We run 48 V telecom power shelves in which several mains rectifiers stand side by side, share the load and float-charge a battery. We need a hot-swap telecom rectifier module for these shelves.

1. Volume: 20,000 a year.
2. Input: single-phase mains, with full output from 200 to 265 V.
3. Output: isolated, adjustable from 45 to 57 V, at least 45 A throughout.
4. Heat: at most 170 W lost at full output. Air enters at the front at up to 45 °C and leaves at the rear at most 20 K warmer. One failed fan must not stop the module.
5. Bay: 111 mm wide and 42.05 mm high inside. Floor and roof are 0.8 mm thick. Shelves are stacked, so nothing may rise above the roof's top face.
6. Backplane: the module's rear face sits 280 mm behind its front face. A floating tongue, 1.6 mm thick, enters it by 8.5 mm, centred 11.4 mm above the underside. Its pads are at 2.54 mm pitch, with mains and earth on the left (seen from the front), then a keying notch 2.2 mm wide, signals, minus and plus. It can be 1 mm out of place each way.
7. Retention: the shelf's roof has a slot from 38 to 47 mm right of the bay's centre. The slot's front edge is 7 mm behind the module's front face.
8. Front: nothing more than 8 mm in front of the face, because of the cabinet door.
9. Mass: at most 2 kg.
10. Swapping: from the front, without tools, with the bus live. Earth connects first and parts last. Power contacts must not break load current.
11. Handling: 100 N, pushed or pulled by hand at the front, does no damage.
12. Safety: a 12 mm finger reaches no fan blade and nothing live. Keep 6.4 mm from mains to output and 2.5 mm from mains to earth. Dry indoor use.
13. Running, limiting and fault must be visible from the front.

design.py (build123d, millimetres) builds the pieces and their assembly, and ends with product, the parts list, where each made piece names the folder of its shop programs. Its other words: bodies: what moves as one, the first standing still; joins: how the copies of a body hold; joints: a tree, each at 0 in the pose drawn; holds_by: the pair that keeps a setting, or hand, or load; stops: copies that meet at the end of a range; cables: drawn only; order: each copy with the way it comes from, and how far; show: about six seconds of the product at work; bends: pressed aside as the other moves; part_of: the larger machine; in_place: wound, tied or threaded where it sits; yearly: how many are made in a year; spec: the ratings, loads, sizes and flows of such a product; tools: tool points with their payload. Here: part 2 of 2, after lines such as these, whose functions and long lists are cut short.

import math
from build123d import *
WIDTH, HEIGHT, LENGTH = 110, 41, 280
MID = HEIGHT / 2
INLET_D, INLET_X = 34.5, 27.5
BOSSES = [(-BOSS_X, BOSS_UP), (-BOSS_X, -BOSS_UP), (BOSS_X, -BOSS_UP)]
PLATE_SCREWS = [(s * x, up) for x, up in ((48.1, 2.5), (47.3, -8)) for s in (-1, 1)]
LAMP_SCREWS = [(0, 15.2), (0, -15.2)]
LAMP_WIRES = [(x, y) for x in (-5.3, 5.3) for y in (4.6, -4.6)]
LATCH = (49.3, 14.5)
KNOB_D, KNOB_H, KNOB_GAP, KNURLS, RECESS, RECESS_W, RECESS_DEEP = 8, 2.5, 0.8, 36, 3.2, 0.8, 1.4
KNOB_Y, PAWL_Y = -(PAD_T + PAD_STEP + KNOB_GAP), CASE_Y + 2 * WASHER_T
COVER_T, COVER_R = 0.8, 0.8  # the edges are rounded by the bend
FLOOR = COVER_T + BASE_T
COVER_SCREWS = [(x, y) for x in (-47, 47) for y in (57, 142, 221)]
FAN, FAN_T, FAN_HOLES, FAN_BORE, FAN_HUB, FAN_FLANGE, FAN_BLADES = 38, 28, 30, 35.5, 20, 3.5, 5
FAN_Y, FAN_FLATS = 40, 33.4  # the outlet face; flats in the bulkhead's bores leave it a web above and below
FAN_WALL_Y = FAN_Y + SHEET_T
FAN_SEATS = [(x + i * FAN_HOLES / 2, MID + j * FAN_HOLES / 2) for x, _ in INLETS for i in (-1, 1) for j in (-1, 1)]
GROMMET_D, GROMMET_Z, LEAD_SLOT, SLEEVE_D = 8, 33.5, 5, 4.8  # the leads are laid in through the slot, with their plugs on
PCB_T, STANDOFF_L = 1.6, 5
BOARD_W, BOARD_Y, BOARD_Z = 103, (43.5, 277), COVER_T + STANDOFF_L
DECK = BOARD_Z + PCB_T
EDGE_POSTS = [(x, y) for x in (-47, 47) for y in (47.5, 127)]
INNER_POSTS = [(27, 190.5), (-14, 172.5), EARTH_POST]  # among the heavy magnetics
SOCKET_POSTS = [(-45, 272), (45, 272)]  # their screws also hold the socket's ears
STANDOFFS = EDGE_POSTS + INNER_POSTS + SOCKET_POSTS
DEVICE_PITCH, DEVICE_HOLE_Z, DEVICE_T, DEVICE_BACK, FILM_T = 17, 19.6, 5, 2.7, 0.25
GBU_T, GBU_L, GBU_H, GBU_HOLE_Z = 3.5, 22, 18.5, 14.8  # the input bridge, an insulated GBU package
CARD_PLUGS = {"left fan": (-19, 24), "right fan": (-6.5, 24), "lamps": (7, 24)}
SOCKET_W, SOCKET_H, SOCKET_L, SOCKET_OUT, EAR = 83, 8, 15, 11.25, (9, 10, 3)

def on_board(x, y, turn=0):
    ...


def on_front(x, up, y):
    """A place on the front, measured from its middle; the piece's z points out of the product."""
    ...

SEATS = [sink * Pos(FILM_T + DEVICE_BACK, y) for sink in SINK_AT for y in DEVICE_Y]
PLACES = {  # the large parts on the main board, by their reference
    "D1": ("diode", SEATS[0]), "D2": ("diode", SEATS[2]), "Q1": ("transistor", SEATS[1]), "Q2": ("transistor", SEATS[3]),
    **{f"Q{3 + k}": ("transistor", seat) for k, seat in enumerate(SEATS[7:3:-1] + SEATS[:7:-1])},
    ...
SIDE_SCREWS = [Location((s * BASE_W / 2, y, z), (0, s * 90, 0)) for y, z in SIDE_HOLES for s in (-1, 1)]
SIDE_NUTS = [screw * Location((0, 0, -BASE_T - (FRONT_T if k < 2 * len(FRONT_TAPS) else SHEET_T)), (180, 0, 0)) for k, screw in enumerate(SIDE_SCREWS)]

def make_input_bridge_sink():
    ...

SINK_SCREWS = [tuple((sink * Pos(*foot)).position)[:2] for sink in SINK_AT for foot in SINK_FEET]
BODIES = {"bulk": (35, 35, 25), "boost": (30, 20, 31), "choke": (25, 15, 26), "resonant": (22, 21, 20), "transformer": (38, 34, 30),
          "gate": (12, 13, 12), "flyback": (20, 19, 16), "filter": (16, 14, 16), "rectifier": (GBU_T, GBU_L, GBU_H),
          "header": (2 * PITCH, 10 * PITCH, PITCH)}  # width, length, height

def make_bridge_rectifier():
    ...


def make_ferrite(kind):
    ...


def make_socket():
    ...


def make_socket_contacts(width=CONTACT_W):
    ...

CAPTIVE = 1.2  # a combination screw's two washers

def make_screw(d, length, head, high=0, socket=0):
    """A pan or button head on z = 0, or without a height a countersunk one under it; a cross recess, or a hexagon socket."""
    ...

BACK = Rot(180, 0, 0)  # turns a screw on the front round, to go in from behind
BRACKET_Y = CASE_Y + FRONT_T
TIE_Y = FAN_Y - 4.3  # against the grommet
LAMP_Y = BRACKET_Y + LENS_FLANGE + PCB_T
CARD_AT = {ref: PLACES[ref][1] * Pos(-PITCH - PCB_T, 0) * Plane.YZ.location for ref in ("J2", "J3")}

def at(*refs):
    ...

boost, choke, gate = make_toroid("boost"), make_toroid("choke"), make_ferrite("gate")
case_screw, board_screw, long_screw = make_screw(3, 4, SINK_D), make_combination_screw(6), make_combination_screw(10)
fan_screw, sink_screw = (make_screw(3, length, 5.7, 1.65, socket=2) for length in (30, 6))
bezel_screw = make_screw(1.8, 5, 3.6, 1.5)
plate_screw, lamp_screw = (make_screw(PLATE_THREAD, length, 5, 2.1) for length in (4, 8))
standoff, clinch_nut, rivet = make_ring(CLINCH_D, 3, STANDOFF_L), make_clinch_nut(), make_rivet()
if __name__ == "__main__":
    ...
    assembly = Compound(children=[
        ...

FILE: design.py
        *[place * boost for place in at("L3", "L4")],  # Boost inductor
        *[place * gate for place in at("T3", "T4")],  # Gate transformer
        PLACES["D9"][1] * make_bridge_rectifier(),  # Bridge rectifier-1
        PLACES["D9"][1] * Pos(GBU_T / 2, 0) * make_input_bridge_sink(),  # Input bridge sink-1

        PLACES["D9"][1] * Location((-GBU_T / 2, 0, GBU_HOLE_Z), (0, -90, 0)) * make_screw(3, 8, 6, 0.8),  # Input bridge screw-1
        PLACES["L5"][1] * make_ferrite("resonant"),  # Resonant inductor-1
        PLACES["L6"][1] * make_ferrite("filter"),  # Output choke-1
        PLACES["T1"][1] * make_ferrite("transformer"),  # Transformer-1
        PLACES["T2"][1] * make_ferrite("flyback"),  # Auxiliary transformer-1
        PLACES["J1"][1] * make_socket(),  # Rear socket-1
        PLACES["J1"][1] * make_socket_contacts(),  # Socket contacts-1
        *[Pos(x, y, COVER_T) * standoff for x, y in STANDOFFS],  # Standoff
        *[Pos(x, y, FLOOR) * clinch_nut for x, y in COVER_SCREWS],  # Cover nut
        *[place * clinch_nut for place in SIDE_NUTS],  # Side nut
        *[on_board(x, y) * board_screw for x, y in EDGE_POSTS + INNER_POSTS],  # Board screw
        *[Pos(x, y, DECK + EAR[2]) * long_screw for x, y in SOCKET_POSTS],  # Socket screw
        *[Pos(x, y, BOARD_Z) * BACK * sink_screw for x, y in SINK_SCREWS],  # Sink screw
        *[seat * Location((DEVICE_T - DEVICE_BACK, 0, DEVICE_HOLE_Z), (0, 90, 0)) * long_screw for seat in SEATS],  # Device screw
        *[on_front(x, z - MID, FAN_Y - FAN_T) * fan_screw for x, z in FAN_SEATS],  # Fan screw
        *[on_front(x, up, BRACKET_Y) * BACK * plate_screw for x, up in PLATE_SCREWS],  # Plate screw
        *[on_front(x, up, BRACKET_Y) * BACK * bezel_screw for x, up in BOSSES],  # Bezel screw
        *[on_front(x, up, LAMP_Y) * BACK * lamp_screw for x, up in LAMP_SCREWS],  # Lamp screw
        *[place * case_screw for place in SIDE_SCREWS],  # Side screw
        *[Pos(x, y, 0) * BACK * case_screw for x, y in COVER_SCREWS],  # Cover screw
    ])


def copies(name, last, first=1):
    return [f"{name}-{k}" for k in range(first, last + 1)]


def put(names, way, travel=40):
    return {"put": names, "from": way, "travel": travel}


def from_both_sides(name, first, inward):
    """Two copies on each side of the case; odd numbers lie on the left."""
    return [put([f"{name}-{first + k}", f"{name}-{first + k + 2}"], way) for k, way in enumerate((LEFT, RIGHT) if inward else (RIGHT, LEFT))]


def made(folder, material, finish, **more):
    return {"folder": folder, "material": material, "finish": finish, **more}


def bought(name, material, finish, grams, **more):
    return {"bought": name, "material": material, "finish": finish, "grams": grams, **more}


def thread(d, pitch, start, end):
    return [{"male": True, "d": d, "pitch": pitch, "from": [0, 0, start], "to": [0, 0, end]}]


ABOVE, BELOW, FRONT, REAR, LEFT, RIGHT = [0, 0, 1], [0, 0, -1], [0, -1, 0], [0, 1, 0], [-1, 0, 0], [1, 0, 0]
GREY = "#6e7071 paint"
FAN_UNIT = "axial fan 38 x 38 x 28, 12 V 8 W 24 CFM 600 Pa, ball bearings, PWM and tacho leads"
SOCKET_UNIT = "card-edge power socket with screw ears, right angle, 2.54 pitch, 1.6 card, 300 V, 7 A a contact, V0"
CASE_SCREW = bought("low-profile screw for thin sheet M3 x 4, 90 degree head 4.4 x 0.7, cross recess, locking patch", "steel", "zinc steel", 0.25,
                    threads=thread(3, 0.5, -0.7, -4))
SHORT_SCREW, LONG_SCREW = (bought(f"combination screw M3 x {length}, JIS B 1188, pan head with spring and flat washer", "steel", "zinc steel", grams,
                                  threads=thread(3, 0.5, 0, CAPTIVE - length)) for length, grams in ((6, 0.8), (10, 1)))
DEVICES = [copies("Boost diode", 2) + copies("Boost transistor", 2), copies("Bridge transistor", 4), copies("Rectifier transistor", 4)]
STANDING = [*copies("Bulk capacitor", 3), *copies("Input choke", 2), *copies("Boost inductor", 2), *copies("Gate transformer", 2),
            "Resonant inductor-1", "Output choke-1", "Transformer-1", "Auxiliary transformer-1"]
HEAVY = [*copies("Bulk capacitor", 3), *copies("Input choke", 2), *copies("Boost inductor", 2), "Resonant inductor-1", "Transformer-1"]
CARDS = ["Primary card-1", "Secondary card-1"]
LATCH_AT = [LATCH[0], 0, MID + LATCH[1]]
# The sleeve's way: it lies on the gate transformers, the resonant inductor and the auxiliary transformer, bedded on each in silicone
RUN = [(0, TIE_Y - 2.5, GROMMET_Z), (0, FAN_WALL_Y + 2, GROMMET_Z), (7, 50, 35.2), (17, 62, 28),
       *[(PLACES[ref][1].position.X + aside, PLACES[ref][1].position.Y, DECK + BODIES[PLACES[ref][0]][2] + SLEEVE_D / 2)
         for ref, aside in (("T3", 0), ("T4", 0), ("L5", -8), ("T2", 3))], (6, 200, 31)]


def harness(starts, way, row, plug, ways=4):
    """Four wires from the fans' bay, along the sleeve, to their plug on the secondary card."""
    for k, (start, colour) in enumerate(zip(starts, ("red", "black", "yellow", "blue"))):
        end = (CARD_AT["J3"] * Pos(*CARD_PLUGS[plug], PCB_T + 6) * Pos(2 * k + 1 - ways, 0)).position
        run = [["case", [x + 0.9 * (k - 1.5), y, z + 0.9 * row], REAR] for x, y, z in [*RUN, (7, end.Y - 8, 33)]]
        yield {"d": 0.9, "finish": f"{colour} plastic", "through": [["case", start, way], *run, ["case", list(end), LEFT]]}


product = {
    "name": "Hot-swap telecom rectifier module, 48 V 50 A",
    "yearly": 20000,
    "pieces": {
        "Base": made("base", "galvanised steel DX51D", "zinc steel"),
        "Cover": made("cover", "galvanised steel DX51D", GREY),
        "Bezel": made("bezel", "PC-ABS V0", "#323433 plastic"),
        "Front plate": made("front_plate", "aluminium 6061-T6", "aluminium"),
        "Front bracket": made("front_bracket", "structural steel S355", GREY),  # cold-rolled strip of that strength
        "Fan bracket": made("fan_bracket", "galvanised steel DX51D", "black paint"),
        "Grille": made("grille", "galvanised steel DX51D", "zinc steel"),
        "Badge": made("badge", "PC", "#d4d5d7 plastic"),
        "Lens strip": made("lens_strip", "PC V0", "#9fb4c0 plastic"),
        "Latch pad": made("latch_pad", "PA6 V0", "#0c0c0c plastic"),
        "Detent spring": made("detent_spring", "stainless spring steel 301", "stainless steel", flexible=True),
        "Thumbscrew": made("thumbscrew", "stainless steel 304", "stainless steel", set=True),
        "Pawl": made("pawl", "stainless spring steel 301", "stainless steel"),
        "Base liner": made("base_liner", "PC V0", "black plastic"),
        "Cover liner": made("cover_liner", "PC V0", "black plastic"),
        "Heat sink": made("heat_sink", "aluminium 6063-T6", "aluminium"),
        "Input bridge sink": made("input_bridge_sink", "aluminium 6063-T6", "aluminium"),  # on heat-conducting paste
        "Thermal pad": made("thermal_pad", "silicone", "#d9a0a8 rubber"),  # ceramic-filled, on glass cloth
        "Main board": made("main_board", "FR4", "green"),
        "Primary card": made("primary_card", "FR4", "green"),
        "Secondary card": made("secondary_card", "FR4", "green"),
        "Lamp board": made("lamp_board", "FR4", "green"),
        "Fan frame": bought(FAN_UNIT, "pbt, glass-filled", "black plastic", 26),
        "Fan rotor": bought(FAN_UNIT, "pbt, glass-filled", "black plastic", 15),
        "Rear socket": bought(SOCKET_UNIT, "pbt, glass-filled", "black plastic", 14),
        "Socket contacts": bought(SOCKET_UNIT, "copper alloy", "gold", 2.5),
        "Card header": bought("pin header 2 x 10, 2.54 pitch, right angle", "brass in pbt", "black plastic", 1.5),
        "Boost diode": bought("SiC diode TO-247, 20 A, loss 7 W", "epoxy on copper", "black plastic", 6),
        "Boost transistor": bought("superjunction MOSFET TO-247, 600 V 60 mOhm, loss 11 W", "epoxy on copper", "black plastic", 6),
        "Bridge transistor": bought("superjunction MOSFET TO-247, 600 V 60 mOhm, loss 6 W", "epoxy on copper", "black plastic", 6),
        "Rectifier transistor": bought("MOSFET TO-247, 200 V 8 mOhm, loss 5 W", "epoxy on copper", "black plastic", 6),
        "Bridge rectifier": bought("bridge rectifier GBU, 800 V 25 A, loss 9 W", "epoxy on copper", "black plastic", 4),
        "Bulk capacitor": bought("snap-in electrolytic capacitor 390 uF 450 V, 35 x 25, 4 mm terminals, 105 C", "aluminium", "#4a2c2a plastic", 36),
        "Input choke": bought("common-mode choke 2 x 1 mH 20 A, on a base", "copper on ferrite", "copper", 30),
        "Boost inductor": bought("toroidal inductor 150 uH 20 A, on a base", "copper on powder core", "copper", 68),
        "Gate transformer": bought("gate-drive transformer EP10, 1:1:1, one secondary reversed", "copper on ferrite", "dark grey plastic", 4),
        "Resonant inductor": bought("litz-wound ferrite inductor 15 uH 12 A", "copper on ferrite", "dark grey plastic", 30),

        "Output choke": bought("ferrite choke 0.5 uH 55 A", "copper on ferrite", "dark grey plastic", 14),
        "Transformer": bought("LLC transformer 38 x 34 x 30, wound to order, 30:4+4 turns, 110 uH, reinforced insulation", "copper on ferrite", "dark grey plastic", 130),
        "Auxiliary transformer": bought("flyback transformer EF20, two 12 V outputs, reinforced insulation", "copper on ferrite", "#c9a227 plastic", 14),
        "Friction washer": {"bought": "NYLON M4", "finish": "black plastic"},
        "Grommet": bought("rubber grommet for an 8 mm hole, 8 x 5, 1 mm panel, slit", "rubber", "black rubber", 0.5, flexible=True),
        "Cable tie": bought("cable tie 2.5 x 100, nylon, 80 N", "pa66", "black plastic", 0.3, flexible=True),
        "Side screw": CASE_SCREW,
        "Cover screw": CASE_SCREW,
        "Bezel screw": bought("thread-forming screw for plastics 1.8 x 5", "steel", "zinc steel", 0.15, threads=thread(1.8, -0.8, 0, -5)),
        "Standoff": {"bought": "STANDOFF M3x5"},
        "Side nut": {"bought": "CLINCH M3"},
        "Cover nut": {"bought": "CLINCH M3"},

        "Board screw": SHORT_SCREW,
        "Socket screw": LONG_SCREW,
        "Device screw": LONG_SCREW,
        "Input bridge screw": bought("ultra-low head screw M3 x 8, head 6 x 0.8, cross recess, locking patch", "steel", "zinc steel", 0.5,
                                     threads=thread(3, 0.5, 0, -8)),  # its head passes the boost inductor
        "Spring rivet": bought("flat-head rivet 2 x 3, heads 3.5 x 0.6", "stainless steel", "stainless steel", 0.13),
        "Sink screw": {"bought": "ISO7380 M3x6"},  # these and the screws below have a dry nylon locking patch
        "Fan screw": {"bought": "ISO7380 M3x30", "finish": "blackened steel"},
        "Plate screw": {"bought": "ISO7045 M2.5x4"},
        "Lamp screw": {"bought": "ISO7045 M2.5x8"},
    },
    "bodies": {"case": [], "latch": ["Thumbscrew-1", "Pawl-1"], "left rotor": ["Fan rotor-1"], "right rotor": ["Fan rotor-2"]},
    "joins": [
        *[[name, "Base-1", "press"] for name in copies("Standoff", 9) + copies("Cover nut", 6)],
        *[[name, sheet, "press"] for name, sheet in zip(copies("Side nut", 12), 4 * ["Front bracket-1"] + 4 * ["Fan bracket-1"] + 4 * ["Grille-1"])],
        *[[name, "Main board-1", "solder"] for name in sum(DEVICES, []) + STANDING + copies("Card header", 2) + ["Bridge rectifier-1", "Rear socket-1"]],
        *[[name, "Main board-1", "glue"] for name in HEAVY],  # a bead of silicone, besides their leads
        *[[card, name, "solder"] for card, name in zip(CARDS, copies("Card header", 2))],
        ["Base liner-1", "Base-1", "glue"], ["Cover liner-1", "Cover-1", "glue"], ["Badge-1", "Bezel-1", "glue"], ["Grommet-1", "Fan bracket-1", "snap"],
        ["Socket contacts-1", "Rear socket-1", "press"], ["Thumbscrew-1", "Pawl-1", "stake"],
        *[[name, sheet, "stake"] for name in copies("Spring rivet", 2) for sheet in ("Detent spring-1", "Fan bracket-1")],
    ],
    "joints": [
        {"name": "lock", "type": "hinge", "on": "case", "moves": "latch", "at": LATCH_AT, "axis": REAR, "range": [0, 90], "holds_by": ["Pawl-1", "Detent spring-1"]},
        {"name": "left fan", "type": "hinge", "on": "case", "moves": "left rotor", "at": [-INLET_X, FAN_Y, MID], "axis": FRONT},
        {"name": "right fan", "type": "hinge", "on": "case", "moves": "right rotor", "at": [INLET_X, FAN_Y, MID], "axis": FRONT},
    ],
    "stops": [{"joint": "lock", "at": angle, "between": ["Pawl-1", stop]} for angle, stop in ((0, "Front bracket-1"), (90, "Cover-1"))],
    "bends": [["Detent spring-1", "Pawl-1"]],
    "cables": [
        *harness([[-INLET_X + FAN / 2 - 0.5, FAN_Y - 18 + k, MID] for k in range(4)], RIGHT, -1, "left fan"),
        *harness([[INLET_X - FAN / 2 + 0.5, FAN_Y - 18 + k, MID] for k in range(4)], LEFT, 0, "right fan"),
        *harness([[x, LAMP_Y, MID + y] for x, y in LAMP_WIRES], REAR, 1, "lamps", 5),
        {"d": SLEEVE_D, "finish": "black rubber", "through": [["case", list(place), REAR] for place in RUN]},  # a wrap-round 4 kV glass-silicone sleeve
    ],
    "order": [
        {"put": ["Base-1"]}, put(copies("Standoff", 9), BELOW), put(copies("Cover nut", 6), ABOVE), put(["Base liner-1"], ABOVE),
        {"group": "power", "steps": [
            {"put": ["Main board-1"]},
            *[step for k, way in enumerate((RIGHT, LEFT, LEFT)) for step in (
                {"group": f"sink {k + 1}", "steps": [{"put": [f"Heat sink-{k + 1}"]}, put([f"Thermal pad-{k + 1}"], way), put(DEVICES[k], way),
                                                     put(copies("Device screw", 4 * k + 4, 4 * k + 1), way)]},
                put([f"@sink {k + 1}"], ABOVE))],
            {"group": "input bridge", "steps": [{"put": ["Input bridge sink-1"]}, put(["Bridge rectifier-1"], LEFT), put(["Input bridge screw-1"], LEFT)]},
            put(["@input bridge"], ABOVE),  # after soldering, a bead of silicone to the boost inductor steadies it
            put(copies("Sink screw", 6), BELOW), put(STANDING, ABOVE), put(["Rear socket-1", "Socket contacts-1"], ABOVE),
            *[step for k, card in enumerate(CARDS) for step in (
                {"group": f"card {k + 1}", "steps": [{"put": [card]}, put([f"Card header-{k + 1}"], RIGHT)]}, put([f"@card {k + 1}"], ABOVE))]]},
        put(["@power"], ABOVE), put(copies("Board screw", 7) + copies("Socket screw", 2), ABOVE),
        {"group": "rear", "steps": [{"put": ["Grille-1"]}, *from_both_sides("Side nut", 9, False)]},
        put(["@rear"], REAR), *from_both_sides("Side screw", 9, True),
        {"group": "fans", "steps": [
            {"put": ["Fan bracket-1"]}, *from_both_sides("Side nut", 5, False), put(["Detent spring-1"], LEFT), put(copies("Spring rivet", 2), RIGHT),
            put(["Fan frame-1", "Fan rotor-1"], FRONT), put(["Fan frame-2", "Fan rotor-2"], FRONT), put(copies("Fan screw", 8), FRONT), put(["Grommet-1"], REAR)]},
        put(["@fans"], ABOVE, 50), *from_both_sides("Side screw", 5, True),
        {"group": "front", "steps": [
            {"put": ["Front bracket-1"]}, *from_both_sides("Side nut", 1, False),
            put(["Front plate-1"], FRONT), put(copies("Plate screw", 4), REAR), put(["Bezel-1"], FRONT), put(copies("Bezel screw", 3), REAR),
            put(["Latch pad-1"], FRONT), put(["Thumbscrew-1"], FRONT),
            put(["Friction washer-2"], REAR), put(["Friction washer-1"], REAR), put(["Pawl-1"], REAR),
            put(["Lens strip-1"], REAR), put(["Lamp board-1"], REAR), put(copies("Lamp screw", 2), REAR)]},
        put(["@front"], FRONT), *from_both_sides("Side screw", 1, True),  # the detent spring is held aside for the pawl
        {"put": ["Cable tie-1"], "in_place": "tied"},  # the leads are sleeved, laid into the grommet and plugged in first
        {"group": "lined cover", "steps": [{"put": ["Cover-1"]}, {"put": ["Cover liner-1"], "path": [[0, 0, -5], [0, LENGTH, 0]]}]},
        put(["@lined cover"], REAR, LENGTH), put(copies("Cover screw", 6), BELOW), put(["Badge-1"], FRONT),
    ],
    "show": [{"move": {"lock": 90}, "seconds": 1.2}, {"light": True, "seconds": 0.6},
             {"move": {"left fan": 2160, "right fan": 2160}, "seconds": 3, "steady": True}, {"move": {"lock": 0}, "seconds": 1.2}],
    "part_of": "48 V telecom power shelf",
    "spec": {
        "size": [LENGTH - KNOB_Y + KNOB_H, WIDTH, HEIGHT], "grams": 1750, "volts": 230, "watts": 2900, "ip": 20,
        "mates": [["Fan bracket-1", f"holes {FAN_HOLES}"]],
        "swap": {"pull": FRONT, "grip": "Thumbscrew-1", "release": "lock", "tools": False},
        "air": {"in": FRONT, "watts": 150, "rise": 15, "inlet": 45},
        "amps": {"Socket contacts-1": 50, "Output choke-1": 50}, "live": {"Socket contacts-1": 230},
        "loads": [{"on": "Thumbscrew-1", "newtons": 100, "way": FRONT, "at": [LATCH[0], KNOB_Y, LATCH_AT[2]]}],
    },
}
